## Background
A builder of wafer-processing tools needs a dual-arm wafer handling robot for the clean loader in front of its tools. The robot takes 300 mm wafers from open pods, and must swap a finished wafer for a new one in a single visit. Robots are exchanged on site, so each comes on its own wheeled cart, from which one technician slides it onto the tool's rails.

## Goals
- Serve and count the wafers in all 25 slots of a pod, at 10 mm pitch.
- Handle 200 wafers an hour.
- Move each hand at least 500 mm in a straight line, and turn at least 300°.
- Carry 1 kg on each wrist (blade, clamp and wafer), repeating within ±0.2 mm.
- Let one person wheel it: at most 110 kg, within 650 x 500 x 1100 mm, with 250 N at the handle and ramps of 5°.

## Constraints
- 300 a year, at a build cost of no more than €18,000.
- The tool has two size 15 profile rails 131 mm apart. The upper one lies 640 to 660 mm above the floor, depending on how the tool is levelled. The cart docks by two M8 studs 496 mm apart.
- The robot carries the tool's linear motor coil and scale read head.
- The ceramic blades exist, are 2 mm thick and carry no sensors. The upper one takes four M3 screws on 14 x 60 mm. The lower one takes four M4 on a 44 mm circle, and holds its wafer 11 mm above its mounting face.
- The tool's controller supplies 200 V, 24 V and 5 V; vacuum is -80 kPa. The tool's interlocked enclosure is the guard in service.
- Clean air at 15 to 35 °C. Surfaces are wiped with alcohol, and nothing may shed particles onto a wafer.

The designer's answer:

**Two hands through one pod door**

The hands settle most of the layout, so I start there. Each must run 500 mm straight. A linear slide would do it, but 500 of stroke and a 60 mm carriage make a 560 mm beam, which sweeps a radius of 280 whenever the robot turns. Two equal folding links of length L carry the wrist through 4L. I take L = 143, which gives 572 mm. Folded to 60°, such an arm sweeps about 231 without its blade.

Three motors an arm would allow any path, but I only need a straight one. So each arm gets one 100 W servo with a 50:1 strain wave reducer at the shoulder. A 64-tooth pulley fixed to the pillar drives a 32-tooth one at the elbow, and a second belt goes from 32 back to 64 at the wrist. The elbow turns backward at twice the shoulder's rate and the hand keeps its heading. That is two arm motors instead of six, and the cost target decides it.

I set the drive's torque limit by the belt: 180 N of working pull x 30.6 mm radius = 5.5 N m. A blocked hand then stalls the motor before a tooth jumps.

The hands must also pass each other. Stacking one complete arm on the other would part the hands by over 60 mm and lengthen the lift. I put the shoulders side by side, 104 apart, and let the front arm carry its blade on a U-shaped yoke that reaches over the rear hand. The yoke's slot is 10 high and starts 6 above the lower blade's mounting face. The lower blade lies from 9 to 11 above that face, so it has 3 below it, and its wafer has about 4 above it. The yoke's post stands 4 outside a centred wafer's rim.

The links are milled from 7075 plate, with the belt room and the next joint's seat cut in one set-up. The alloy is no stiffer than 6061, but it holds small threads better. Elbows and wrists run on paired thin ball bearings, preloaded by spacers ground to length, because play there would show at the blade. Vacuum goes through hollow axles, so no tube has to flex at an elbow.

**Counting and lifting**

The blades are given and carry no sensor, so a separate fork with a light beam advances on a boom that runs between the shoulder pillars. Its tips are 222 apart and take in over 40 mm of a wafer's rim before touching it. It passes under the links, about 100 below the upper hand. The lift therefore needs 24 pitches (240), this 100, and a few millimetres of clearance: 347 in all. I give it 351 of working stroke, and 369 between bumpers.

A telescoping column would need that stroke plus about 180 of guide length, with the turn drive and wiring buried inside. The robot needs a flat back plate anyway to hang on the tool's rails. I put two size 15 guides and a 15 x 10 ball screw on that plate, and the body rides outside on a gusseted carriage. The 150 W motor gives 0.48 N m x 2.2 x 2π / 0.01 m x 0.85 = about 560 N, against some 315 N of weight and payload. It has a spring brake.

**Turning without slip rings**

Slip rings for motor power, encoder data and signals, plus a rotary vacuum joint, would be dear and would wear. A turn of ±170° can be taken by twist instead. A slim loom stands on the turning axis, through a hollow reducer, with 255 free between its clips: 170° / 0.255 m = 667° a metre. That is beyond the 360° a metre at which common robot cable is rated, so I keep the cables thin. At that rating 170° would need 472 mm free, so I must still find cables rated for 667° or a longer way for the loom, and then test their life. A crossed roller ring, 80 x 165 x 22, carries the turret.

The octagonal body below it is 180 high with 8 mm walls. Milled from solid it would start as a 194 x 194 x 180 block of 18 kg, mostly turned to chips. Die-casting tools would not pay at 300 a year. A sand casting in A356 does, with its faces and bores machined. A hand hole in one wall gives access to the loom's plugs and the turn belt, and its cover carries the relay board.

**A cart that meets the rails**

The cart is cheap S235 tube and plate, welded and painted. Taking 60 kg hung at the turning axis, 270 in front of the posts, each post sees 60 x 9.81 x 0.27 / 2 = 80 N m. Its 50 x 30 x 3 section (4,120 mm³) is stressed to 19 MPa at the foot.

Welding pulls the frame out of true, so the two rail pads are milled together afterwards. To match the tool's height I could raise the whole cart on its four feet. But 20 mm is over 13 turns of M10 on each, with the rails out of level in between. One self-locking worm jack lifts only the hanger that carries the short rails, through 28 mm. Two steel stops lock the robot on these rails, and a tubular guard drops over the handle posts.

**Making and building it**

Most of the robot's plates and brackets are milled 6061 or bent 5052, black or slate anodised near the wafers. The turret and the pillars are turned; the arms' shafts are stainless 303. Servos, reducers, guides, screws, belts, bearings, jack, castors and connectors are bought. The hanger, traverse and lift all use size 15 guides.

The cart is welded, milled, painted and fitted with jack and rails. The lift is built and wired on the bench, then hung on the beams. The turn drive goes into the body, and the body onto the shelf. Turret, arm drives and loom follow, then the turntable with its mapper. The rear arm goes on before the front one, then the hands, and the guard last.

**Checking against the brief**

- All 25 slots served and counted: met in stroke, with only 4 mm to spare. The pod's height is to be checked on the tool.
- 200 wafers an hour: to be tested; I estimate 250.
- Straight travel: met, 572 mm. Turn: met in angle, 340°; the loom's rating stays open, and its life is to be tested.
- 1 kg a wrist: to be tested. I estimate 4 N m at full speed, against 5.4 rated.
- ±0.2 mm: to be tested.
- Mass: met on estimate, 92 kg; a sum over the pieces comes nearer 99. To be weighed.
- Size: met, 584 x 454 x 976 with the arms laid to one side.
- 250 N at the handle: met for strength in the tubes, missed for tipping. All on one side, the handle post sees 250 x 116 / 770 = 38 MPa, and the box post's foot 250 x 765 / 4,120 = 46 MPa on top of its 19, so about 65, against the 235 at which S235 yields. The welds and the 3 mm cap under the handle post have still to be worked out. With a wheel blocked, half the castors' 330 mm spacing gives the weight at most 99 x 9.81 x 0.165 = 160 N m in the weaker direction, against 250 x 0.865 = 216. The castors must stand further out and the handle lower; both are to be worked out within 650 x 500 mm and 110 kg, then tested.
- 5° ramps: not shown. The slope takes 99 x 9.81 x sin 5° = 85 N of the 250, but tipping on it has to be worked out with the new castors, then tested, with the lift parked low.
- Rail height: met, 637 to 665 mm. Rail spacing, docking studs and blade mounts: met as given. Coil and read head: both carried. Supplies: used as given, 200 V for the servos and coil, 24 V for brake, stepper, valves and switches, 5 V for encoders and scale; the grip at -80 kPa is to be tested.
- Temperature, alcohol and particles: to be tested. The arms' belts run enclosed and the drives sit below the hands.
- €18,000: not costed. One motor an arm, the sand casting, the tube cart and the shared guide size serve it.

I accept some weak spots, but four need a cure. The lift's brake holds through its belt, so that belt needs regular inspection. If it breaks, the body falls, so a spring brake must go on the ball screw itself, and close as soon as the belt fails. That is missed so far: the parked turntable leaves only 9 above the head block, and the cart's side tubes, over which the robot slides off, 19 under the screw's pulley with the jack down. The brake's room, and what senses a broken belt, have to be worked out. The loom needs cables rated for its twist, or a longer way. The turn is allowed only from 13 mm above park upward, and with both arms folded. On the cart the arms reach 127 beyond the deck at one side, where the guard doesn't cover them; it needs a side bar there, within the 66 that the 650 mm limit leaves. With a stop removed, the robot can run off the short rails, so the cart must be docked first. Each rail end needs a latch that only docking opens, or 60 kg can land on someone's feet. That is missed too: I know the tool only by its rails and studs, so what on it opens the latch has to be settled with its builder. The vacuum swivels need periodic leak tests.

Five points aren't yet in the model that follows, and all hold up its release:
- holding the lift without its belt
- closing the rails off the tool
- keeping the cart upright
- covering the arms beside the deck
- a loom rated for its twist

design.py (build123d, millimetres) builds the pieces and their assembly, and ends with product, the parts list, where each made piece names the folder of its shop programs. Its other words: bodies: what moves as one, the first standing still; joins: how the copies of a body hold; joints: a tree, each at 0 in the pose drawn; stops: copies that meet at the end of a range; couples: gears, screws, belts and cables; order: each copy with the way it comes from, and how far; show: about six seconds of the product at work; yearly: how many are made in a year; spec: the ratings, loads, sizes and flows of such a product; turn: leaves its place by turning; drives: what moves each axis; tools: tool points with their payload; harnesses: wires and cables with their ends, holds and runs, cut to length. Part 1 of 8:

FILE: design.py
"""Dual-arm wafer robot with lift, turntable and mapper, hanging on its exchange cart. The turning axis is x = y = 0."""
import math
from collections import namedtuple
from functools import cache

from build123d import *


# Cart
DECK_W, DECK_FRONT, DECK_REAR, DECK_LOW, DECK_H = 400, -155, 285, 70, 30
CROSS_TUBE_W, SIDE_TUBE_W, DECK_WALL, CART_SHEET = 100, 60, 4, 3
DECK_TOP = DECK_LOW + DECK_H
DECK_MID = (DECK_FRONT + DECK_REAR) / 2
WELL_L = DECK_REAR - DECK_FRONT - 2 * CROSS_TUBE_W
CASTOR_X, CASTOR_YS, CASTOR_H, CASTOR_HOLES = 170, (-108, 222), 64, 42
WHEEL_D, WHEEL_W, CASTOR_TRAIL, CASTOR_HEADINGS = 50, 20, 18, (118, 190, 320, 300)
FOOT_X, FRONT_FOOT_Y, REAR_FOOT_Y, FOOT_BAR_T, FOOT_STUD_D, FOOT_STUD_L = 88, DECK_FRONT + CROSS_TUBE_W / 2, 174, 15, 10, 68
FOOT_PAD_H = 45  # the front pads hang 10 over the floor; screwed down, their studs still fill the lock nuts
POST_X, POST_Y, POST_W, POST_DEPTH, POST_WALL, POST_TOP = 175, 270, 50, 30, 3, 746
POST_FACE = POST_Y - POST_DEPTH / 2
KICK_TOP, KICK_T = 335, 12
HANDLE_D, HANDLE_WALL, HANDLE_TOP, HANDLE_BAR_Z = 25, 2, 940, 865
TIE_D, COPE_END = 30, POST_X - 7
GUARD_D, GUARD_WALL, GUARD_Z, GUARD_FRONT, GUARD_TIE_Z, GUARD_NUT_Z = 32, 3, 960, -149, 928, 898
SOCKET_LOW, GUARD_OFF = HANDLE_BAR_Z + HANDLE_D / 2, 380

# Height jack and hanger
JACK_Z, JACK_Y, JACK_H, JACK_RANGE, JACK_LEAD = 600, 250, 50, (-24, 4), 1  # worm jack, mm a turn
JACK_FOOT, JACK_SHELF_T = JACK_Z - JACK_H / 2, 10
LUG_LOW, LUG_H = JACK_Z + JACK_H / 2 - JACK_RANGE[0], 20
WORM_END, CRANK_END, CRANK_HOLES = -45, -228, 45
RIVET_NUT_D, RIVET_NUT_L, RIVET_NUT_HEAD = 9, 14, 0.5  # M6, with a thin countersunk head
CRANK_D, CRANK_HEX, CRANK_HEX_L, FLAT_DEPTH, CRANK_FLAT_L, SLEEVE_D, SLEEVE_L = 10, 8, 10, 0.5, 14, 20, 30
GUIDE_H, GUIDE_ROOF, RAIL_H, RAIL_PITCH, RAIL_SINK, BLOCK_HOLES = 24, 0.5, 15, 60, 5.3, (38, 30)  # size 15 profile guide, flanged block
RAIL_W, RAIL_PAD_W, RAIL_PAD_T, RAIL_SEAT_H, WELD_ROOM = 15, 25, 8, 6, 4  # both pads' seats and shoulders are milled in one set-up after welding
HANGER_RAIL_Y, HANGER_RAIL_Z, HANGER_RAIL_L, HANGER_BLOCK_ZS = POST_FACE - RAIL_SEAT_H, 591, 310, (495, 705)
HANGER_W, HANGER_T = 514, 10
UPRIGHT_BACK, UPRIGHT_ZS = HANGER_RAIL_Y - GUIDE_H, (450, 745)
HANGER_BACK = UPRIGHT_BACK - HANGER_T
HANGER_FACE = HANGER_BACK - HANGER_T
UPPER_HANGER_ZS, LOWER_HANGER_ZS = (641, 745), (439, 550)
TRAVERSE_ZS, TRAVERSE_BLOCK_X = (661, 530), 150
RAIL_CLAMP_X, RAIL_CLAMP_OFFSET, RAIL_CLAMP_T = 237, 12.5, 3  # the blocks pass 1 over the clamps and their flush screws
STOP_X, STOP_Z, STOP_BLADE_T, STOP_FOOT_T = 213, 708, 12, 18
DOCK_X, DOCK_Z, DOCK_STUD_L, DOCK_HOLE_ZS = 248, 492, 32, (473, 450)

# Lift
PLATE_W, PLATE_T, PLATE_FACE, PLATE_LOW, PLATE_TOP = 400, 10, 145, 128, 722
PLATE_BACK = PLATE_FACE + PLATE_T
BEAM_T, BEAM_H, BEAM_BOLT_X, BEAM_BOLT_ZS = HANGER_FACE - GUIDE_H - PLATE_BACK, 60, 115, (652, 550)
COIL_Z, TRAY_Z, RELAY_X, RELAY_Z = 594, 423, -198, 462
RELAY_SOCKET, RELAY_SOCKET_H, RELAY_HOUSING_Y = (-18, 24), 28, 5.5  # beyond the ends of beam and tray; its wires enter from above, the host's plugs from below
HEAD_W, HEAD_H, HEAD_FACE = 236, 30, 103
LIFT_RANGE = (-3, 366)  # bumper to bumper; from the upper blade under a pod's first wafer to the mapper's beam over its 25th is 347
LIFT_RAIL_XS, LIFT_RAIL_Z, LIFT_RAIL_L, LIFT_BLOCK_ZS, RISER_H = (0, 73), 440, 560, (196, 322), 19
LIFT_RAIL_Y = PLATE_FACE - RISER_H
CARRIAGE_BACK, CARRIAGE_T, CARRIAGE_LOW = LIFT_RAIL_Y - GUIDE_H, 13, 142
CARRIAGE_FACE = CARRIAGE_BACK - CARRIAGE_T
SHELF_W, SHELF_LOW, SHELF_T = 202, 420, 10
GUSSET_X, GUSSET_T = 78.5, 15
SCREW_X, SCREW_Y, SCREW_D, SCREW_JOURNAL, SCREW_LEAD, SCREW_LOW = -80, 122, 15, 10, 10, 144
THRUST_LOW, THRUST_H, THRUST_W, THRUST_FLOOR, RETAINER_T = 164, 22, 68, 6, 4
THRUST_TOP = THRUST_LOW + THRUST_H
NUT_LOW, NUT_BRACKET_H, NUT_BRACKET_W, NUT_D, NUT_FLANGE_T = 204, 42, 66, 34, 10
BEARING_FLOAT, BEARING_RELIEF, KEEPER_T, KEEPER_HOLES = 0.2, 23, 2, 38  # the top bearing floats
TOP_BEARING_Z = PLATE_TOP + BEARING_FLOAT
BUMPER_D, BUMPER_H, BUMPER_STUD_D, BUMPER_STUD_L = 16, 15, 5, 6  # they can yield 6 at the lift's bottom and 5.5 at its top before metal meets
LOWER_BUMPERS, BUMPER_Y, STOP_LUG_X, STOP_LUG_H = ((-26, -15), (26, -15)), HEAD_FACE + 12, 36.5, 20
STOP_LUG_Z = PLATE_TOP - BUMPER_H - LIFT_RANGE[1] - STOP_LUG_H / 2
LIFT_TEETH, LIFT_MOTOR_X, LIFT_MOTOR_Y, LIFT_MOTOR_Z, MOTOR_SHELF_T = (44, 20), 37.5, 143.5, 168, 6  # belt 336-3M
LIFT_FLAT_AT = 88  # the flat on the motor's shaft and its set screw lie under a groove of the pulley
KEY_W, KEY_L, KEY_SEAT, KEYWAY, END_WASHER_D, END_WASHER_T = 3, 10, 1.8, 1.4, 14, 1  # both lift pulleys are keyed (DIN 6885), and stand on a washer that is screwed to the shaft's end
MOTOR_BAY_W, MOTOR_BAY_TOP, MOTOR_EAR_W, MOTOR_EAR_T, MOTOR_EAR_H = 49, 290, 13, 12, 18  # the motor stands in the back plate, between the rails
BELT_GATE_XS, BELT_GATE_TOP = (SCREW_X - 24, LIFT_MOTOR_X + MOTOR_BAY_W / 2), THRUST_LOW - 2
PARK_DROP, LIMIT_LEAD, LIMIT_VANE_H = 13, 2, 12  # the lift parks below its working stroke; each limit switch trips before its bumper
LOWER_LIMIT, LIFT_HOME, DOG_Z = (114, 194), (127, 258), 284
LIMIT_VANE_LOW = LOWER_LIMIT[1] - LIFT_RANGE[0] - LIMIT_LEAD
HOME_VANE_ZS = (LIFT_HOME[1] - PARK_DROP, LIFT_HOME[1] - LIFT_RANGE[0] + LIMIT_LEAD)  # the home switch is dark all the way below the working stroke
LIFT_SENSORS = (LOWER_LIMIT, LIFT_HOME, (LOWER_LIMIT[0], LIMIT_VANE_LOW + LIMIT_VANE_H + LIFT_RANGE[1] - LIMIT_LEAD))
COVER_LOW, COVER_T = 322, 1.5
CLAMP_L, CLAMP_H, CLAMP_T, BRACKET_T, TAPPED_T = 70, 42, 11, 2, 3
GROOVE_D, GROOVE_XS, GROOVE_SQUEEZE = 8, (-15, 0, 15), 0.9
FIXED_CLAMP, MOVING_CLAMP = (-163, 116, 691), (-163, -13, 478)
PATCH_X, PATCH_BACK, PATCH_LOW, PATCH_TOP, PATCH_T = -236, 137, 344, 548, 3
PATCH_SCREW_X, PATCH_SCREW_ZS, COIL_SOCKET = -193, (368, 448, 531), (-249, 101)
SCALE_X, SCALE_ZS, CONVERTER_Y, CONVERTER_Z = 208, (400, 637), 125, 560
PLUG_PLATE = (-155, 158)
PLUG_PITCH, PLUG_SWAY, EARTH_WASHER_T, EARTH_BARREL = 4.2, 10, 0.5, (16, 2.5)
LIFT_PLUGS = {"Lift motor plug": (2, 2), "Brake plug": (2, 1), "Lift encoder plug": (3, 3)}  # columns and rows: 200 V, 24 V and 5 V have a housing each
CONVERTER_TIES, TOP_TIE_X, TOP_TIE_TURN, LEFT_TIE_ZS, RIGHT_TIE_Z = ((240, 517), (230, 603)), 149, 25, (582, 436, 327), 358
MOTOR_TIE_XS, MOTOR_TIE_Z, BEAM_TIE = (115, 188), 406, (208, 679)
SPARE_LOOP_TIE, TIE_HOLE_D, TIE_BRIDGE = (120, 446), 4, 9  # in sheet, a tie passes through two holes
TIE_HOLES, SWITCH_COUPLER, COUPLER_L = ((-170, 325), (125, 352), (125, 372)), (212, 140, 370), 21
SWITCH_CLIPS = ((135, 225), (135, 290), *TIE_HOLES[1:], (125, 460), (125, 545))  # the screws of the lift switches' clips
HARNESS_D, HARNESS_Z, SADDLE_X, SADDLE_H, SADDLE_HOLES = 16, 712, 50, 20, 26
LIFT_CABLE_D, LIFT_CABLE_Y, CABLE_CLIP_Z, MOTOR_LEADS, PLATE_EARTH = 6.4, 162, 535, (LIFT_MOTOR_X, 326), (96, 215)
TOP_CLIP, BEAM_TOP = (-125, 183), TRAVERSE_ZS[0] + BEAM_H / 2
BELT_GUARD_LOW, READ_HEAD_X, READ_HEAD_Z, READ_HEAD_OUT, READ_HEAD_H = 137, 165, 466, 30, 14

# Toothed belts: 3M on lift and turn, 3GT in the arms
BELT_PITCH, BELT_W, BELT_LAND, BELT_BACK, BELT_TOOTH, PULLEY_W = 3, 9, 0.38, 0.85, 1.15, 12
FLANGE_T, FLANGES = 1, {"Pulley flange": (46, 36), "Shoulder flange": (64, 56), "Anchor flange": (34, 25)}  # outside, seat

# Servo motors and strain wave gearheads
Motor = namedtuple("Motor", "frame length pilot circle shaft shaft_l flange")
Gearhead = namedtuple("Gearhead", "motor adaptor flange flange_t body body_l output circle output_circle")
ARM_MOTOR, LIFT_MOTOR, TURN_MOTOR = Motor(40, 74, 30, 46, 8, 25, 5), Motor(40, 116, 30, 46, 8, 25, 8), Motor(60, 80, 50, 70, 14, 28, 6)
HollowGear = namedtuple("HollowGear", "hollow shaft flange flange_t body body_l output circle output_circle")
ARM_GEAR, TURN_GEAR = Gearhead(ARM_MOTOR, 18, 51, 8, 48, 24, 40, 62, 34), HollowGear(21, 30, 93, 9, 72, 25, 56, 82, 42)
GEAR_RATIO, OUTPUT_PROUD, OUTPUT_LOW = 50, 2, 10

# Body and turret
BODY_LOW, BODY_TOP, BODY_FLATS, BODY_WALL = SHELF_LOW + SHELF_T, 610, 190, 8
BODY_FOOT_W, BODY_FOOT_T, BODY_FOOT_R, BODY_BOLTS, BODY_DOWEL = 194, 12, 3, 170, (88, 62)
BODY_CORNER_R, BODY_INSIDE_R, BODY_RIM, WALL_HOLE_ZS, WALL_HOLE_ANGLES = 15, 8, 25, (475, 575), (-90, 0)
BODY_INSIDE = BODY_FLATS - 2 * BODY_WALL
PANEL_Z, PANEL_W, PANEL_H, PANEL_R, PANEL_RECESS, PANEL_PLAY = 525, 56, 126, 2, 1.5, 0.2
PANEL_T, PANEL_SKIN, PANEL_HOLES, PANEL_WINDOW_DEPTH = 12, 3.5, 36, 22
FAN_Y, FAN_FRAME, FAN_T, FAN_HOLES, FAN_BORE = -56, 40, 10, 32, 37
POWER_SOCKET_Y, POWER_SOCKET_HOLES, SOCKET_FLANGE_T = 7, 28.6, 3  # circular plastic connector, shell 17, 16 ways
SIGNAL_SOCKETS = {"Signal socket": (32, [(0, 38, 0)]), "Encoder socket": (13, [(10, y, 0) for y in (13, -12, -37)]), "Mapper socket": (17, [(-14, -12, 90)])}  # half-pitch ribbon: shell width; x, y, turn
RING_D, RING_TOP, RING_PILOT, RING_CIRCLE = 200, 633, 160, 186
RING_STEP_D, RING_STEP_H, RING_STEP_PLAY = 176, 7, 0.5  # the step joins the bolted ring to the cup under the main bearing's seat
CUP_LOW, CUP_FLOOR, CUP_D, CUP_BORE = 556, 10, 146, 134
MAIN_BORE, MAIN_SPLIT, MAIN_D, MAIN_W, MAIN_CIRCLES, MAIN_HOLES = 80, 114, 165, 22, (97, 148), 10  # crossed roller ring RU124
SHIM_D, SHIM_T, HUB_PILOT_H = 108, 1, 1.5  # the shim is ground to the gap that is measured between the turn shaft and the bearing's seat
MAIN_LOW = RING_TOP - MAIN_W
TURN_SHAFT_LOW, TURN_FLANGE_T = CUP_LOW + TURN_GEAR.body_l + OUTPUT_PROUD, 8
TURN_HUB_D, TURN_HUB_BORE, TURN_FLANGE_D, TURN_FLANGE_LOW, TURN_PILOT_H = 62, 50, 130, 602, 6
TURN_RANGE, TURN_STOP_R = (-170, 170), 53
STOP_PIN_D, STOP_PIN_L, STOP_PIVOT_D, STOP_PIVOT_L, STOP_PIVOT_PLAY, STOP_PIVOT_Z = 8, 18, 6, 30, 0.1, CUP_LOW + CUP_FLOOR / 2
STOP_POST_T, STOP_POST_W, STOP_POST_H, STOP_ARM, STOP_ARM_T = 10, 7, 36.5, 20, 8.5  # the post rocks on two bumpers, which take a full-speed overrun (7 J) within 12 degrees
TURN_TEETH, TURN_CENTRES, TURN_PULLEY_Z, TURN_MOTOR_Z, NUT_BAR_T = (44, 36), 52.4, 527, 515, 5  # belt 225-3M
LEG_XS, LEG_YS, BRACKET_FRONT = (36, 46), (31, 56), 20  # legs and edge of the turn motor's bracket
VANE_R, VANE_W, VANE_H, GROMMET_X, GROMMET_D = 44, 14, 21, -57, 14  # the limit switch trips at 171 degrees, the pin meets the post at 172
LOOM_D, CLIP_T, CLIP_TAB, STAY_T = 10, 1, 5, 3
LOOM_CLIP_ZS = (462, 712)  # the loom stands on the turning axis, and takes the turn by twisting over the 250 between its clips
CUP_TIE_R, CUP_TIE_ANGLES, CUP_CLIP_R, CUP_CLIP_ANGLE, LOOM_TIE, FAN_TIE = 56, (215, 275, 325), 60, 112, (46, 2), (44, -50)
COUPLER_Y, COUPLER_W, COUPLER_H, COUPLER_ENDS, COUPLER_HOLES = -40, 18, 10, (-10, 8), 28  # the loom's lower end unplugs, so that the endless turn belt passes over it
LOOM_COUPLERS = {"Mapper coupler": (462, "Micro-Fit 2x2"), "Encoder coupler": (482, "DF11 2x5"), "Phase coupler": (502, "Micro-Fit 2x4")}  # height, and a plug that passes the loom sleeve
STAY_FOOT, STAY_FOOT_YS, STAY_TOP = 26, (-33, 9), 511
LOOM_FACE = LOOM_D / 2 + CLIP_T
LINER_D, LINER_BORE, LINER_ENDS, LINER_COLLAR, LINER_COLLAR_T = 19.5, 16.5, (-58, 10), 27.5, 2
BOARD_W, BOARD_R, BOARD_T, BOARD_Z, BOARD_HOLES, STANDOFF_H = 64, 2, 1.6, 516, 56, 10
SERVICE_WINDOW, CARRIER, CARRIER_HOLES = (66, 110, 6), (70, 134, 3), (48, 122)  # the board's carrier is the cover of a hand hole in the body's right wall
HEADERS = {"controller": (-27, 0), "turret": (0, -27), "fan": (27, -14), "home": (8, 27), "limit": (-8, 27)}
VACUUM_PORT, FITTING_H = (62, 42), 15
NECK_D, NECK_BORE, NECK_FLOOR, NECK_FOOT, NECK_TOP, HEAD_LIP = 180, 164, 644, 652, 743, 2
TURRET_BORE, TURRET_PILOT_H, TURRET_GAP, NECK_PLAY = 70, 4, 0.5, 0.2
TURRET_DOWEL_ANGLE, TURRET_EARTH, HEAD_EARTH = 53, (-52, 40), (-29, 0)
WINDOW_W, WINDOW_H, WINDOW_Z, WINDOW_HOLE_ANGLE, WINDOW_HOLE_RISE = 104, 72, 697, 39, 38
TABLE_D, TABLE_LOW, TABLE_T = 280, 761, 5
TABLE_TOP = TABLE_LOW + TABLE_T
LOOM_X, LOOM_Y, LOOM_Z, SIGNAL_Z, PHASE_Z = 56, 1, 678, 674.5, 687.5
LOOM_SOCKETS = {"Loom socket": (SIGNAL_Z, "Mini-Fit 4x4"), "Motor socket": (PHASE_Z, "Mini-Fit 1x4")}  # height and plug: 24 V and 200 V have a housing each
LOOM_SOCKET_ENDS = (-5, 8)
LOOM_BRACKET_W, BRANCH_TIE, HOME_PLUG = 38, (9, 724), (-12, 704)  # x from the bracket's middle, and height
ARM_GEAR_Z, ARM_GEAR_POCKET, WIRE_HOLE, WIRE_HOLE_D, SWITCH_HOLE, SWITCH_HOLE_D = 750, 72, (-56, 36), 14, (45.5, 27.5), 8
TABLE_DOWEL_X, TABLE_LEAD_D, TABLE_CLIPS = 88, 4, ((116, 44, 65), (48, 86, 65), (-70, 74, 190))  # each clip: x, y, turn
HOME_CLIP, TROUGH_CLIP, FIBRE_CLIP, TIP_RELIEF_D, TIP_RELIEF = (-110, 28, 100), (60, 52, 0), (120, 132, 138), 4.5, 2
TAIL_CLIP, LEAD_NOTCH = (-162, 775), (-150, -118, 2.5)  # the mapper switch's lead passes the fence in a notch of the bed
AMPLIFIER_YS, AMPLIFIER_L, AMPLIFIER_H, AMPLIFIER_PORT_Z, AMPLIFIER_PORTS = (106, 116.5), 60, 25, 10, 4.5
FENCE_ANGLES, FENCE_POST_ANGLES, FENCE_ZS, FENCE_SCREW_ZS = (60, 170), (62, 115, 168), (762, 816), (777, 806)
FENCE_T, FENCE_POST_W, FENCE_POST_T, FENCE_POST_R, FENCE_POST_H = 1, 12, 8, 2, 46
MAST_ANGLE, MAST_R, MAST_W, MAST_T, MAST_GROOVE, MAST_GROOVE_W = 48, 231, 44, 8, 5, 12
MAST_EYE, MAST_EYE_D, MAST_COVER_W, MAST_COVER_ZS = (-6, 116), 10, 30, (24, 108)
SENSOR_HEAD, SENSOR_HEAD_H, SENSOR_HEAD_DEPTH, SENSOR_WALL, COMB_W, COMB_DEPTH, COMB_BACK = (83, 156), 32, 36, 7, 17, 12, 2  # the gaps' floors stand 4 off a centred wafer's rim
SENSOR_HEAD_L, SENSOR_HEAD_BEVEL, FIBRE_SLOT_W, FIBRE_SLOT_H = 90, 9, 6, 17
SENSOR_TIPS, COMB_GAP, COMB_GAP_ZS = ((5, 28.5), (5, 16), (12, 16), (12, 4)), 6, (10.5, 21.5)
TARGET_ANGLE, TARGET_R = -46, 173

# Mapper
MAPPER_RANGE, MAPPER_LEAD = (-1, 240), 10
MAPPER_TAIL, MAPPER_NOSE, MAPPER_W, MAPPER_BED_T = -204, 154, 41, 5
MAPPER_BED_TOP = TABLE_TOP + MAPPER_BED_T
MAPPER_RAIL_Y, MAPPER_RAIL_L, MAPPER_RAIL_H, MAPPER_RAIL_PITCH, MAPPER_GUIDE_H, MAPPER_BLOCK_X = -6.5, 310, 5.2, 30, 9, -160.5  # wide miniature guide, size 7
MAPPER_RAIL_X = MAPPER_TAIL + MAPPER_RAIL_L / 2
MAPPER_BLOCK_HOLES, SLIDER_SINK = (19, 17), 4.5  # M3, across and along the rail
MAPPER_BLOCK_W, DATUM_L, DATUM_H = 25, 28, 2.5  # a shoulder of the slider lies against the block's ground flank, and so squares it to the rail
SLIDER_HALF = 20  # the slider passes 1 clear of each shoulder pillar
MAPPER_NUT_ROOM = 0.5  # the slider's side stands back from the ball nut's body, which screws into its lug
MAPPER_SCREW_Y, MAPPER_SCREW_Z, MAPPER_NUT_X, MAPPER_BEARING_X, MAPPER_MOTOR_X = 12.5, 781.5, -131, -151, 160
SLIDER_L, SLIDER_DECK, SLIDER_TOP, SLIDER_SIDE, RAIL_ROOM, MAPPER_PILOT, MAPPER_STOP_H = 85, 790, 798, MAPPER_RAIL_Y + MAPPER_BLOCK_W / 2, 1.3, 22, 10
BOOM_Y, BOOM_W, BOOM_H, BOOM_HEEL, BOOM_HEEL_H, BOOM_LOW, BOOM_RECESS = -8.5, 21, 14, -194, 20, 3, 2
BOOM_SCREWS, BOOM_DOWELS = (5, 9), (9, 15)  # from the heel's end, and apart; the dowels hold the boom's heading within 0.1 degree
FORK_X, FORK_Z, FORK_T, FORK_SPAN, FIBRE_X = 144, 816, 6, 222, 207
FIBRE_WAY, FIBRE_BEND, FIBRE_D, FORK_GROOVE = ((9, 79), (50, FORK_SPAN / 2), (FIBRE_X - FORK_X, FORK_SPAN / 2)), 32, 1, 2
RIDER, BOOM_CLIP_XS, LEAD_SLEEVE_D = (-28, -3), (50, 72), 2.5  # the mapper's amplifier rides on the boom, between the arms, so that no fibre flexes
FIBRE_POST, FIBRE_POST_D, FIBRE_POST_H, FIBRE_POST_SHANK = (-114, 814), 8, 13, (4, 8)  # the amplifier's flat lead rolls from this post on the boom, in a loop of radius 10, onto the trough's floor
TROUGH_Y = BOOM_Y + BOOM_W / 2 + FIBRE_POST_H - 4
TROUGH_XS, TROUGH_LOW, TROUGH_H, TROUGH_WAY, TROUGH_WALL, TROUGH_FLOOR, TROUGH_END = (-139, 10), 791, 17, 5, 2, 1.5, 6
TROUGH_SCREWS, TROUGH_EAR_T, TROUGH_HORN, HORN_ANGLE = ((-98, 25), (-42, 25)), 5.5, 14, 30
TAIL_BLOCK_L, TAIL_BLOCK_GAP, MAPPER_SWITCH_X, SWITCH_L, SWITCH_PITCH, SWITCH_GAP = 48, 0.7, -194, 18, 0.5, 0.4

# Arms
SHOULDER_Y, LINK_L, LINK_W, ARM_RANGE, ARM_HOME = 52, 143, 82, (0, 180), 60
CLAMP_GAP = 0.3  # a shaft ends this far short of its hub or cap, whose screws so clamp the inner rings
UPPER_LOW, UPPER_FLOOR, UPPER_STEP, UPPER_TOP, UPPER_COVER_T, UPPER_TAIL = 827, 831, 840, 858, 5, 10
FORE_LOW, FORE_FLOOR, FORE_TOP, FORE_COVER_T = 865, 868, 887.5, 2.5
PILLAR_D, PILLAR_FLANGE, PILLAR_NECK, PILLAR_TOP, SKIRT_H, SKIRT_STEP, SKIRT_ROOF = 62, 82, 52, 832, 8, 3.5, 2
SHOULDER_SHAFT_LOW, SHOULDER_FLANGE_D, SHOULDER_FLANGE_T, HOME_SWITCH_ANGLE, HOME_FLAT_ANGLE = ARM_GEAR_Z + ARM_GEAR.body_l + OUTPUT_PROUD, 42, 6, 150, 30
SHOULDER_BEARING_ZS, RING_FLOAT, PRELOAD_BORE, PRELOAD_D = (804.5, 822.5), 0.5, 32, 36.8  # a wave washer spreads the outer rings, which float in the pillar
WAVE_H, WAVE_T, WAVE_PRESS, WAVES = 2, 0.3, 0.1, 3
PILOT_H, OUTPUT_PILOT, OUTPUT_PILOT_H, ZERO_PIN_D, ZERO_PIN_R = 2, 11, 3, 3, 21  # a pin through the bridge into the shoulder pulley finds the arm's home
ARM_STOP_ANGLE, ARM_STOP_Z, ARM_STOP_SHANK, ARM_STOP_HEAD, ARM_OVERRUN = 45, 828, (4, 5), (7, 3.5), 3  # a cushioned pin in the pillar's neck runs in a relief of the link's floor
BRIDGE_Z, BRIDGE_T, BRIDGE_SINK, BRIDGE_FEET, BRIDGE_DOWEL = 848, 9, 4, ((-41, 8), (39, -9), (39, 9)), (35, 19)
SHOULDER_SHAFT_TOP = BRIDGE_Z + PILOT_H - CLAMP_GAP  # the bridge seats on the sleeve alone
HUB_DOWEL_ANGLE, HUB_DOWEL_DEPTH = 15, 7  # two dowels in the shaft's end drive the bridge, which has a pair of holes for each arm
ELBOW_BEARING_ZS, ELBOW_SEAT, ELBOW_FLANGE, ELBOW_FLANGE_T, ELBOW_TOP, ELBOW_BORE, ELBOW_SKIRT = (846, 855), 850, 70, 7, 862, 13, 4.5
WRIST_BEARING_ZS, WRIST_AXLE_TOP, WRIST_CAP_T, WRIST_TOP = (871.5, 880), 887, 3, 890.5  # the pulley and its lower bearing turn 0.75 over the forearm's pipe
PRELOAD_STEP = 0.1  # each elbow and wrist spacer is ground this much shorter than the shoulder between the outer rings: its pair's measured end play, and 0.02 more
HUB_CIRCLE, AXLE_CIRCLE, WRIST_CIRCLE, HAND_CIRCLE, RING_SHOULDER, ANCHOR_BORE, HAND_RECESS = 19, 13, 41, 44, 33, 10, 25
ARM_TEETH, ARM_PULLEY_W, BELT_RISE, IDLER_X, IDLER_Y, IDLER_D, IDLER_PIN_D = (64, 32), 10, 5, -68, -5.5, 21, 6  # belt 444-3GT
ARM_BELT_PULL = 180  # N, the working pull of a 3GT belt 9 wide
ELBOW_SHAFT_LOW, ANCHOR_LOW = (floor + BELT_RISE - (ARM_PULLEY_W - BELT_W) / 2 for floor in (UPPER_FLOOR, FORE_FLOOR))
AXLE_SPIGOT, ELBOW_FOOT_D, WRIST_FOOT_D, ELBOW_AXLE_TOP = 0.8, 19, 23.5, ANCHOR_LOW + ARM_PULLEY_W
JAW_T, JAW_GAP, JAW_TOP_T, PAD_H, EAR_T, EAR_SCREWS, JACK_SCREW_H = 3, 12, 4, 5, 3, ((-18, -12), (18, -12)), 11
PAD_X, PAD_END, RELIEF_D = 19.5, -12, LINK_W + 4
UPPER_COVER_SCREWS = ((-36.5, 19.5), (-36.5, -33.5), (-113.5, 33.5), (-113.5, -33.5))
HATCH, HATCH_SEAT, HATCH_SCREWS, LID_T, CAP_D, COVER_RELIEF = (41, 68), (53, 76), 46, 1.5, 66, 0.8
WRIST_D, WRIST_RIM_T, WRIST_BOSS_D, YOKE_LOW, YOKE_T, YOKE_GAP = 70, 3.5, 56, 899, 6, 10
WRIST_FLANGE_T = YOKE_LOW - WRIST_TOP
BLADE_DOWELS, HAND_DOWEL_ANGLE = 76, 22.5  # two H7 holes place each blade
WAFER_D, WAFER_CLEAR, WAFER_DROOP, BLADE_T = 300, 4, 3.5, 2  # SEMI M1 wafer on a ceramic blade, and the room beside and under it
YOKE_THROAT, YOKE_POST_T, YOKE_POST_SCREWS = SHOULDER_Y - WAFER_D / 2 - WAFER_CLEAR, 9, 22  # the lower blade's wafer passes inside the post
YOKE_XS, YOKE_YS, YOKE_HEEL, YOKE_REAR = (22, 57), (YOKE_THROAT - YOKE_POST_T, YOKE_THROAT), (-30, -47), 30
BLADE_PLATE_Z = YOKE_LOW + YOKE_T + YOKE_GAP
TONGUE_X, TONGUE_W, BLADE_SEAT, BLADE_HOLES = 88, 90, 4, (14, 60)
TUBE_CLIP_HOLES = ((-17, 26), (-22, 18), (15, 24), (22, 18))
MAST_TOP = BLADE_PLATE_Z + BLADE_SEAT + BLADE_T - WAFER_DROOP + COMB_GAP / 2 - COMB_GAP_ZS[1]

# Grip vacuum
MANIFOLD, MANIFOLD_W, MANIFOLD_L, MANIFOLD_H, VALVE_X, VALVE_Y, VALVE_PORTS, VALVE_H, VACUUM_SWITCH_Y = (42, 6), 30, 50, 12, 10, 33, 5, 13, 11
GALLERY_R, PILLAR_NIPPLE_D, PILLAR_NIPPLE_ZS, GLUE_PLAY, BARB_Z, BARB_ANGLE = 27.5, 3, (728, 768), 0.1, 5.3, 135
SEAL_BORE, SEAL_D, SEAL_W, SEAL_ZS = 28, 35, 4, (789, 798)
LANTERN_GROOVE_D, LANTERN_GROOVE_W = 32.6, 2.5
SWIVEL_Z = (sum(SEAL_ZS) + SEAL_W) / 2
TUBE_WAY, TUBE_BEND, TUBE_GROOVE, TUBE_DEPTH = ((-28, 28), (-40, 35), (-52, 35)), 15, 4, 3.2  # the cover keeps the tube in this groove, clear of belt and hatch
TUBE_DROP, TUBE_DROP_W = ((-84, 31.5), (-122, 19)), 10  # and along this cut in the wall it goes down to the floor, behind the belt
PIPE_D, PIPE_BORE, PIPE_BEND, NIPPLE_L, AXLE_BORE, PORT_R, PORT_Z, PORT_ANGLE, PORT_FLAT = 2.5, 2, 5, 17, 4.5, 4, 1.5, 45, 9.7
NIPPLE_BARB_D, NIPPLE_BARB_L, NIPPLE_GRIP = 2.9, 2.5, 6  # the tube goes over the barb up to a shoulder, outside the elbow pulley's rim
NIPPLE_RELIEF, NIPPLE_RELIEF_W, NIPPLE_RELIEF_DEPTH = [polar(r, PORT_ANGLE) for r in (ELBOW_FOOT_D / 2, PORT_R + NIPPLE_L + NIPPLE_GRIP)], 6, 1.2  # room for that tube in the link's floor
PIPE_TIP, PIPE_TAPER = 2.2, 1  # each end that enters an O-ring or a tube is tapered
SWIVEL_RING = (PIPE_D, 1.6)  # bore and cord; squeezed 22%, it fills 73% of its gland and runs in PFPE grease on a polished pipe
GLAND_D, GLAND_W, ELBOW_GLAND_Z, SEAL_BUSH_L, SEAL_BUSH_BORE = 5, 2.2, 873, 3, 2.7
GLAND_NUT_D, GLAND_NUT_PITCH, GLAND_NUT_L, GLAND_NUT_BORE, GLAND_NUT_SLOT = 6, 0.5, 5, 2.57, (1.5, 0.8)  # it centres the pipe at the elbow's O-ring, and unscrews for a new ring
GLAND_SEAT_D, GLAND_NUT_NOSE, GLAND_NOSE_L = GLAND_NUT_D - GLAND_NUT_PITCH, 5.4, 1.5  # the nut's plain nose stands on a shoulder over the ring
GLAND_SEAT = ELBOW_GLAND_Z + GLAND_W - UPPER_FLOOR
GLAND_THREAD_LOW = GLAND_SEAT + GLAND_NOSE_L - GLAND_NUT_PITCH
PIPE_TOP, PIPE_END = (z - FORE_FLOOR for z in (885.6, 866))
PIPE_WAY = [(*polar(PORT_R, 180 - PORT_ANGLE), PORT_Z), (-13, 13, PORT_Z), (-36, 13, PORT_Z), (-52, 13, PIPE_TOP), (-85, 13, PIPE_TOP), (-LINK_L, 0, PIPE_TOP), (-LINK_L, 0, PIPE_END)]
PIPE_REST_D, PIPE_REST_H = 8, PIPE_TOP - PIPE_D / 2  # the vacuum pulls the pipe into the elbow; a post of the forearm's floor keeps it off the anchor pulley
PIPE_REST = [start + (end - start) / 3 for start, end in zip(PIPE_WAY[-3][:2], PIPE_WAY[-2])]  # a third of the way along the run to the elbow
WRIST_NIPPLE_L, WRIST_NIPPLE_SEAT = 16, 6.5  # bonded in a reamed hole, against its floor
RECESS_D, RECESS_DEPTH = 5.9, 0.75  # O-ring 4 x 1, squeezed 25%; the recess grips its rim
YOKE_PORT, BLADE_PORT = (sum(YOKE_XS) / 2, sum(YOKE_YS) / 2), ((YOKE_XS[1] + TONGUE_X) / 2, SHOULDER_Y)
DUCT_W, DUCT_DEPTH, STRIP_W, STRIP_T, DUCT_DROP = 3, 2.5, 6, 0.5, (48, SHOULDER_Y)  # each duct is shut by a strip that is glued in flush
YOKE_DUCT, TOP_DUCT, SEAT_DUCT = ((0, 0), (36, YOKE_THROAT + 5)), (YOKE_PORT, DUCT_DROP), (DUCT_DROP, BLADE_PORT)
YOKE_DUCT_DEPTH, CROSSING_Z, CROSSING_SLANT = 3.5, 2.2, 10  # a short slanted drilling leads from the duct's end under the post

# Wiring
LEAD_D, MOUNT_W, MOUNT_L, MOUNT_H, SHROUD_WALL = 2.6, 15, 10, 6, 1.5
SLIM_CABLE_D, LOOM_TUBE_D, PILLAR_TUBE_D = 2.8, 3, 4  # thin-wall ETFE cable and the thinner tube bear the loom's twist
HARNESS_FIXINGS = ["Loom clip", "Lead clip", "Tie mount"]  # one size of screw serves them all
CLIP_BORES = {"Lead clip": LEAD_D, "Table clip": TABLE_LEAD_D, "Cable clip": LIFT_CABLE_D, "Loom clip": LOOM_D}
PLUGS = {  # along the row of pins, across it, and into the socket
    "Mini-Fit 2x2": (9.6, 9.6, 9), "Mini-Fit 1x4": (18, 5.4, 9), "Mini-Fit 4x4": (18, 17, 9),
    "Micro-Fit 2x1": (3.9, 6.9, 6), "Micro-Fit 2x2": (6.9, 6.9, 6), "Micro-Fit 2x3": (9.9, 6.9, 6), "Micro-Fit 2x4": (12.9, 6.9, 6),
    "DF11 2x5": (12, 5, 4.5), "JST PHD 2x5": (11.8, 5, 4.5), "JST PH 2": (5.8, 4.5, 4.5), "JST PH 4": (9.8, 4.5, 4.5), "JST GH 3": (5, 4.2, 3), "JST GH 5": (7.5, 4.2, 3), "JST SM 3": (10, 6.5, 6),
}

# Standard parts
PITCH = {2: 0.4, 2.5: 0.45, 3: 0.5, 4: 0.7, 5: 0.8, 6: 1, 8: 1.25, 10: 1.5}
CLEARANCE = {2: 2.4, 2.5: 2.9, 3: 3.4, 4: 4.5, 5: 5.5, 6: 6.6, 8: 9}
CAP_HEAD = {2: 3.8, 2.5: 4.5, 3: 5.5, 4: 7, 5: 8.5, 6: 10, 8: 13}
CAP_KEY = {2: 1.5, 2.5: 2, 3: 2.5, 4: 3, 5: 4, 6: 5, 8: 6}
SMALL_KEY = {2: 1.3, 2.5: 1.5, 3: 2, 4: 2.5, 5: 3, 6: 4}
PAN_HEAD = {2: (4, 1.6), 2.5: (5, 2.1), 3: (5.6, 2.4)}
DOWEL_D, DOWEL_L, PRESS, RING_PRESS, FLANGE_PRESS, SEAL_PRESS, SLIP, LEAD_IN = 5, 12, 0.03, 0.01, 0.09, 0.2, 0.02, 0.5  # thin bearing rings sit lightly, clamped against their shoulders
SMALL_DOWEL_D, SMALL_DOWEL_L, SMALL_PRESS = 3, 10, 0.02
BEARINGS = {684: (4, 5.6, 9, 4), 6000: (10, 15.1, 26, 8), 6001: (12, 17.1, 28, 8), 6804: (20, 23.8, 32, 7), 6805: (25, 28.8, 37, 7)}  # bore, over the inner ring, outside, width

# ---------------------------------------------------------------- where the pieces stand

UP, DOWN, FRONT, BACK, RIGHT, LEFT = Rot(0, 0, 0), Rot(180, 0, 0), Rot(90, 0, 0), Rot(-90, 0, 0), Rot(0, 90, 0), Rot(0, -90, 0)
HALF_TURN, QUARTER_TURN = Rot(0, 0, 180), Rot(0, 0, 90)
SIDES = (-1, 1)
CUT = Mode.SUBTRACT


def polar(r, angle):
    return r * math.cos(math.radians(angle)), r * math.sin(math.radians(angle))


def circle_of(d, count, start=0):
    return [polar(d / 2, start + 360 * k / count) for k in range(count)]


def corners(w, h, x=0, y=0):
    return [(x + i * w / 2, y + j * h / 2) for j in SIDES for i in SIDES]


def rail_holes(length, pitch):
    count = (length - 20) // pitch + 1
    return [(0, (k - (count - 1) / 2) * pitch) for k in range(count)]


def within(frames, *places):
    return [frame * place for frame in frames for place in places]


def pointing(start, way):
    """A place whose z runs along a hanging plug."""
    return Plane(start, x_dir=Vector(0, 1, 0).cross(Vector(way)), z_dir=way).location


def clip_on(face, bore):
    """The place of a P-clip's screw, for a cable that runs along the face's y."""
    return face * Pos(X=bore / 2 + CLIP_T + CLIP_TAB)


CASTORS = [Pos(s * CASTOR_X, y, CASTOR_H) for y in CASTOR_YS for s in SIDES]
CASTOR_FORKS = [place * Rot(0, 0, heading) for place, heading in zip(CASTORS, CASTOR_HEADINGS)]
FOOT_BARS = [Pos(0, FRONT_FOOT_Y, DECK_LOW - FOOT_BAR_T), Pos(0, REAR_FOOT_Y, DECK_LOW - CART_SHEET - FOOT_BAR_T)]
POSTS = [Pos(s * POST_X, POST_Y, 0) for s in SIDES]
LIFT_AXIS, LIFT_MOTOR_AXIS = Pos(SCREW_X, SCREW_Y, 0), Pos(LIFT_MOTOR_X, LIFT_MOTOR_Y, 0)
TURN_MOTOR_AXIS = Pos(Y=TURN_CENTRES)
ON_PLATE, ON_CARRIAGE, ON_HANGER = (Pos(0, y, 0) * FRONT for y in (PLATE_FACE, CARRIAGE_FACE, HANGER_FACE))
CLAMPS = [Pos(FIXED_CLAMP) * FRONT, Pos(MOVING_CLAMP) * FRONT]
SIGNAL_FACE, POWER_FACE = (Rot(0, 0, 45 * s) * Pos(0, PANEL_RECESS - BODY_FLATS / 2, PANEL_Z) * FRONT for s in SIDES)
SERVICE_FACE = Rot(0, 0, -90) * Pos(0, BODY_FLATS / 2 + BRACKET_T, BOARD_Z) * FRONT
EARTH_POINTS = [Pos(0, -BODY_INSIDE / 2, WALL_HOLE_ZS[0]) * BACK, Pos(PLATE_EARTH[0], PLATE_BACK, PLATE_EARTH[1]) * BACK * HALF_TURN,
                Pos(*TURRET_EARTH, NECK_FLOOR), Pos(*HEAD_EARTH, NECK_TOP) * QUARTER_TURN * DOWN]  # each is masked from paint or anodising
LOOMS = [Pos(-LOOM_X, 0, NECK_TOP), HALF_TURN * Pos(-LOOM_X, 0, NECK_TOP)]
ON_STAY = Pos(X=-LOOM_FACE) * RIGHT * QUARTER_TURN  # it faces the hand hole
MAST = Rot(0, 0, MAST_ANGLE) * Pos(MAST_R, 0, TABLE_TOP)
MAST_CHANNEL = polar(MAST_R - 1.5, MAST_ANGLE)
FIBRE_SLOT = [(x, MAST_CHANNEL[1] - SENSOR_HEAD[1]) for x in (MAST_CHANNEL[0] - SENSOR_HEAD[0], 55)]  # in the sensor head, from the mast to the pocket
TROUGH_EYE = Pos(TROUGH_XS[1], 0, TROUGH_FLOOR + 1.5) * Rot(Z=HORN_ANGLE) * Pos(X=TROUGH_HORN + TROUGH_WAY / 2 + TROUGH_WALL - TROUGH_END / 2) * RIGHT
MAPPER_AXIS = Pos(0, MAPPER_SCREW_Y, MAPPER_SCREW_Z)
SHOULDERS = [Pos(0, s * SHOULDER_Y, 0) for s in SIDES]
ELBOWS, WRISTS = within(SHOULDERS, Pos(-LINK_L, 0, 0)), within(SHOULDERS, Pos(-2 * LINK_L, 0, 0))

PILLARS = [SHOULDERS[0], SHOULDERS[1] * HALF_TURN]
HOME_SWITCHES = [*within(PILLARS, Rot(0, 0, HOME_SWITCH_ANGLE) * Pos(Z=SHOULDER_SHAFT_LOW + SHOULDER_FLANGE_T / 2) * RIGHT), Pos(MAPPER_SWITCH_X, 0, MAPPER_SCREW_Z) * BACK]
ON_MANIFOLD = Pos(*MANIFOLD, NECK_FLOOR)
YOKE_CROSSING = Plane((*YOKE_PORT, CROSSING_Z), z_dir=(Vector(YOKE_DUCT[1]) - Vector(YOKE_PORT)).normalized() + Vector(0, 0, math.tan(math.radians(CROSSING_SLANT))))
TABLE_LEADS = [Pos(x, y, TABLE_TOP) * Rot(0, 0, turn) for x, y, turn in TABLE_CLIPS]
BELT_ROOMS = within(SHOULDERS, Pos(Z=UPPER_FLOOR)) + within(WRISTS, Pos(Z=FORE_FLOOR) * HALF_TURN)
IDLERS = within(BELT_ROOMS, Pos(IDLER_X, IDLER_Y, 0))
SIGNAL_PLUG = ((-107, -37, 384), (0, 0.34, -0.94))
SMALL_PLUGS = [((-284, 186, 359), (0.75, 0.6, -0.25)), ((-256, 132, 445), (0.6, -0.2, -0.77)), ((-263, 143, 402), (0.9, 0, -0.42)),
               ((-208, 83, 187), (0.5, -0.35, 0.8)), ((-202, 81, 171), (0.75, -0.35, 0.56)), ((-193, 67, 149), (0.8, -0.5, 0.35))]
SCALE_LEAD_PLUG = ((-284, 134, 394), (-0.2, 0.1, -0.97))
PLATE_MIDDLE = PLATE_FACE + PLATE_T / 2
TIE_MOUNTS = {  # by the piece that carries them; the bundle runs along each place's y
    "Back plate": [*(Pos(x, PLATE_BACK, MOTOR_TIE_Z) * BACK * QUARTER_TURN for x in MOTOR_TIE_XS), Pos(PLATE_W / 2, PLATE_MIDDLE, RIGHT_TIE_Z) * RIGHT * QUARTER_TURN,
                   *(Pos(-s * TOP_TIE_X, PLATE_MIDDLE, PLATE_TOP) * Rot(Z=90 + s * TOP_TIE_TURN) for s in SIDES), *(Pos(-PLATE_W / 2, PLATE_MIDDLE, z) * LEFT * QUARTER_TURN for z in LEFT_TIE_ZS)],
    "Upper beam": [Pos(s * BEAM_TIE[0], PLATE_BACK, BEAM_TIE[1]) * FRONT for s in SIDES],
    "Bearing housing": [Rot(Z=angle) * Pos(CUP_TIE_R, 0, CUP_LOW) * DOWN for angle in CUP_TIE_ANGLES],
    "Shelf": [Pos(x, y, BODY_LOW) * QUARTER_TURN for x, y in (LOOM_TIE, FAN_TIE)],
    "Scale converter": [Pos(x, CONVERTER_Y, z) * FRONT for x, z in CONVERTER_TIES],
}
LEAD_CLIPS = {
    "Back plate": [ON_PLATE * Pos(p) * HALF_TURN for p in SWITCH_CLIPS],
    "Bearing housing": [clip_on(Rot(Z=-s * CUP_CLIP_ANGLE) * Pos(CUP_CLIP_R, 0, CUP_LOW + CUP_FLOOR) * HALF_TURN, LEAD_D) for s in SIDES],
    "Mapper tail block": [clip_on(Pos(TAIL_CLIP[0], MAPPER_W / 2, TAIL_CLIP[1]) * BACK * Rot(Z=-90), LEAD_D)],
    "Turntable": [clip_on(Pos(x, y, TABLE_TOP) * Rot(Z=turn), LEAD_D) for x, y, turn in (HOME_CLIP, TROUGH_CLIP, FIBRE_CLIP)],
    "Mapper boom": [clip_on(Pos(x, RIDER[1], SLIDER_TOP + BOOM_H) * Rot(Z=-90), LEAD_D) for x in BOOM_CLIP_XS],
}
UNIT_SOCKETS = {  # the sockets of bought units: the plug, and its mouth on the unit
    "Lift motor case": {"power": ("Mini-Fit 2x2", Pos(0, -26, -24) * FRONT), "brake": ("Micro-Fit 2x1", Pos(-5, -26, -58) * FRONT), "encoder": ("Micro-Fit 2x3", Pos(0, -23.5, -110) * DOWN)},
    "Turn motor case": {"power": ("Mini-Fit 2x2", Pos(36, -6, -25) * FRONT), "encoder": ("JST GH 5", Pos(-33, 0, -68) * LEFT * QUARTER_TURN)},
    "Arm motor case": {"encoder": ("JST GH 5", Pos(-22.5, 5, -60) * QUARTER_TURN)},
    "Mapper motor case": {"power": ("JST PH 4", Pos(0, 18, -29) * BACK)},
    "Scale converter": {"read head": ("Micro-Fit 2x4", Pos(12, 17, -51) * DOWN)},
    "Switch coupler": {"switches": ("JST PHD 2x5", Pos(Z=COUPLER_L))},
    "Grip valve": {"coil": ("JST PH 2", Pos(0, 12, VALVE_H + 5))},
    "Vacuum switch": {"lead": ("JST GH 3", Pos(Z=13))},
    "Fibre amplifier": {"lead": ("JST GH 3", Pos(-AMPLIFIER_L / 2, 0, AMPLIFIER_PORT_Z) * LEFT)},
}
ARM_MOTOR_OUTLET = Pos(-24, -5, -26) * LEFT  # its four leads leave by a boot

PLACES = {
    # cart
    "Front tube": [Pos(0, FRONT_FOOT_Y, DECK_LOW + DECK_H / 2)],
    "Rear tube": [Pos(0, DECK_REAR - CROSS_TUBE_W / 2, DECK_LOW + DECK_H / 2)],
    "Side tube": [Pos(s * (DECK_W - SIDE_TUBE_W) / 2, DECK_MID, DECK_LOW + DECK_H / 2) for s in SIDES],
    "Deck cap": [Pos(s * (DECK_W / 2 - CART_SHEET), y, DECK_LOW + DECK_H / 2) * way for s, way in zip(SIDES, (LEFT, RIGHT)) for y in (FRONT_FOOT_Y, DECK_REAR - CROSS_TUBE_W / 2)],
    "Deck floor": [Pos(0, DECK_MID, DECK_LOW - CART_SHEET)],
    "Castor pad": CASTORS,
    "Foot bar": FOOT_BARS,
    "Post": within(POSTS, Pos(Z=DECK_TOP)),
    "Post cap": within(POSTS, Pos(Z=POST_TOP)),
    "Kick plate": [Pos(0, POST_FACE, DECK_TOP) * FRONT],
    "Cart panel": [Pos(0, POST_FACE, KICK_TOP) * FRONT],
    "Rail pad": [Pos(s * POST_X, POST_FACE, HANGER_RAIL_Z) * FRONT for s in SIDES],
    "Jack shelf": [Pos(0, POST_Y, JACK_FOOT)],
    "Handle post": within(POSTS, Pos(Z=POST_TOP + CART_SHEET)),
    "Handle bar": [Pos(0, POST_Y, HANDLE_BAR_Z)],
    "Castor plate": CASTORS,
    "Castor fork": CASTOR_FORKS,
    "Castor wheel": within(CASTOR_FORKS, Pos(CASTOR_TRAIL, 0, WHEEL_D / 2 - CASTOR_H) * FRONT),
    "Rubber foot": within(FOOT_BARS, Pos(X=-FOOT_X), Pos(X=FOOT_X)),
    "Foot washer": [Pos(s * FOOT_X, FRONT_FOOT_Y, DECK_TOP) for s in SIDES],
    "Foot nut": [Pos(s * FOOT_X, FRONT_FOOT_Y, DECK_TOP + 2) for s in SIDES],
    "Long nut": [Pos(s * FOOT_X, REAR_FOOT_Y, DECK_LOW) for s in SIDES],
    "Guard front tube": [Pos(0, GUARD_FRONT, GUARD_Z)],
    "Guard left tube": [Pos(-POST_X, GUARD_FRONT, GUARD_Z)],
    "Guard right tube": [Pos(POST_X, GUARD_FRONT, GUARD_Z)],
    "Guard socket": within(POSTS, Pos(Z=GUARD_Z)),
    "Guard tie": [Pos(0, POST_Y, GUARD_TIE_Z)],
    "Guard nut": [Pos(s * (POST_X + GUARD_D / 2), POST_Y, GUARD_NUT_Z) * way for s, way in zip(SIDES, (LEFT, RIGHT))],
    # jack and hanger
    "Jack case": [Pos(0, JACK_Y, JACK_Z)],
    "Jack worm": [Pos(0, POST_Y, JACK_Z) * LEFT],
    "Jack spindle": [Pos(0, JACK_Y, LUG_LOW)],
    "Jack lug": [Pos(0, JACK_Y, LUG_LOW)],
    "Crank shaft": [Pos(WORM_END, POST_Y, JACK_Z) * LEFT],
    "Crank sleeve": [Pos(WORM_END, POST_Y, JACK_Z) * LEFT],
    "Rivet nut": [Pos(-DECK_W / 2, POST_Y, JACK_Z + s * CRANK_HOLES / 2) * LEFT for s in SIDES],
    "Crank bearing case": [Pos(-DECK_W / 2, POST_Y, JACK_Z) * LEFT],
    "Crank bearing insert": [Pos(-DECK_W / 2, POST_Y, JACK_Z) * LEFT],
    "Hanger rail": [Pos(s * POST_X, HANGER_RAIL_Y, HANGER_RAIL_Z) * FRONT for s in SIDES],
    "Hanger block": [Pos(s * POST_X, HANGER_RAIL_Y, z) * FRONT for z in HANGER_BLOCK_ZS for s in SIDES],
    "Hanger upright": [Pos(s * POST_X, UPRIGHT_BACK, UPRIGHT_ZS[0]) * FRONT for s in SIDES],
    "Upper hanger": [Pos(0, HANGER_BACK, UPPER_HANGER_ZS[0]) * FRONT],
    "Lower hanger": [Pos(0, HANGER_BACK, LOWER_HANGER_ZS[0]) * FRONT],
    "Traverse rail": [ON_HANGER * Pos(0, z) * QUARTER_TURN for z in TRAVERSE_ZS],
    "Traverse block": [ON_HANGER * Pos(s * TRAVERSE_BLOCK_X, z) * QUARTER_TURN for s in SIDES for z in TRAVERSE_ZS],
    "Rail clamp": [ON_HANGER * Pos(p) for z in TRAVERSE_ZS for p in corners(2 * RAIL_CLAMP_X, 2 * RAIL_CLAMP_OFFSET, 0, z)],
    "Left stop": [Pos(-STOP_X, HANGER_FACE, STOP_Z)],
    "Right stop": [Pos(STOP_X, HANGER_FACE, STOP_Z)],
    "Docking stud": [Pos(s * DOCK_X, HANGER_BACK + 8, DOCK_Z) * BACK for s in SIDES],
    "Docking nut": [Pos(s * DOCK_X, HANGER_BACK, DOCK_Z) * BACK for s in SIDES],
    # lift
    "Upper beam": [Pos(0, PLATE_BACK + BEAM_T, TRAVERSE_ZS[0]) * FRONT],
    "Lower beam": [Pos(0, PLATE_BACK + BEAM_T, TRAVERSE_ZS[1]) * FRONT],
    "Back plate": [Pos(0, PLATE_BACK, PLATE_LOW) * FRONT],
    "Traverse coil": [Pos(0, PLATE_BACK, COIL_Z) * BACK],
    "Cable tray": [Pos(0, PLATE_BACK, TRAY_Z)],
    "Relay bracket": [Pos(RELAY_X, PLATE_BACK, RELAY_Z)],
    "Relay socket": [Pos(RELAY_X, PLATE_BACK, RELAY_Z + TAPPED_T) * Pos(RELAY_SOCKET)],
    "Rail riser": [ON_PLATE * Pos(x, LIFT_RAIL_Z) for x in LIFT_RAIL_XS],
    "Lift rail": [Pos(x, LIFT_RAIL_Y, LIFT_RAIL_Z) * FRONT for x in LIFT_RAIL_XS],
    "Lift block": [Pos(x, LIFT_RAIL_Y, z) * FRONT * way for z, way in zip(LIFT_BLOCK_ZS, (UP, HALF_TURN)) for x in LIFT_RAIL_XS],
    "Head block": [Pos(0, PLATE_FACE, PLATE_TOP)],
    "Bearing keeper": [LIFT_AXIS * Pos(Z=PLATE_TOP) * DOWN],
    "Circlip": [LIFT_AXIS * Pos(Z=TOP_BEARING_Z + BEARINGS[6000][3])],
    "Head dowel": [ON_PLATE * Pos(s * 60, PLATE_TOP + HEAD_H / 2, -DOWEL_L / 2) for s in SIDES],
    "Thrust dowel": [ON_PLATE * Pos(SCREW_X + s * 18, THRUST_LOW + THRUST_FLOOR, -DOWEL_L / 2) for s in SIDES],
    "Thrust block": [LIFT_AXIS * Pos(Z=THRUST_LOW)],
    "Thrust retainer": [LIFT_AXIS * Pos(Z=THRUST_TOP)],
    "Thrust spacer": [LIFT_AXIS * Pos(Z=THRUST_LOW)],
    "Thrust nut": [LIFT_AXIS * Pos(Z=THRUST_LOW) * DOWN],
    "Ball screw": [LIFT_AXIS * Pos(Z=SCREW_LOW)],
    "Ball nut": [LIFT_AXIS * Pos(Z=NUT_LOW)],
    "Nut bracket": [LIFT_AXIS * Pos(Z=NUT_LOW)],
    "Screw pulley": [LIFT_AXIS * Pos(Z=SCREW_LOW)],
    "Pulley flange": within([LIFT_AXIS * Pos(Z=SCREW_LOW), Pos(Z=TURN_PULLEY_Z)], DOWN, Pos(Z=PULLEY_W)),
    "Motor pulley": [LIFT_MOTOR_AXIS * Pos(Z=SCREW_LOW)],
    "Pulley key": [axis * Pos(d / 2 - KEY_SEAT, 0, SCREW_LOW + PULLEY_W / 2) * RIGHT for axis, d in ((LIFT_AXIS, SCREW_JOURNAL), (LIFT_MOTOR_AXIS, LIFT_MOTOR.shaft))],
    "End washer": within([LIFT_AXIS, LIFT_MOTOR_AXIS], Pos(Z=SCREW_LOW - FLANGE_T) * DOWN),
    "Lift belt": [LIFT_AXIS * Pos(Z=SCREW_LOW + (PULLEY_W - BELT_W) / 2)],
    "Motor bracket": [Pos(LIFT_MOTOR_X, PLATE_BACK, LIFT_MOTOR_Z)],
    "Belt guard": [Pos(0, PLATE_BACK, BELT_GUARD_LOW)],
    "Lift motor case": [LIFT_MOTOR_AXIS * Pos(Z=LIFT_MOTOR_Z) * DOWN],
    "Lift motor shaft": [LIFT_MOTOR_AXIS * Pos(Z=LIFT_MOTOR_Z) * Rot(Z=LIFT_FLAT_AT) * DOWN],
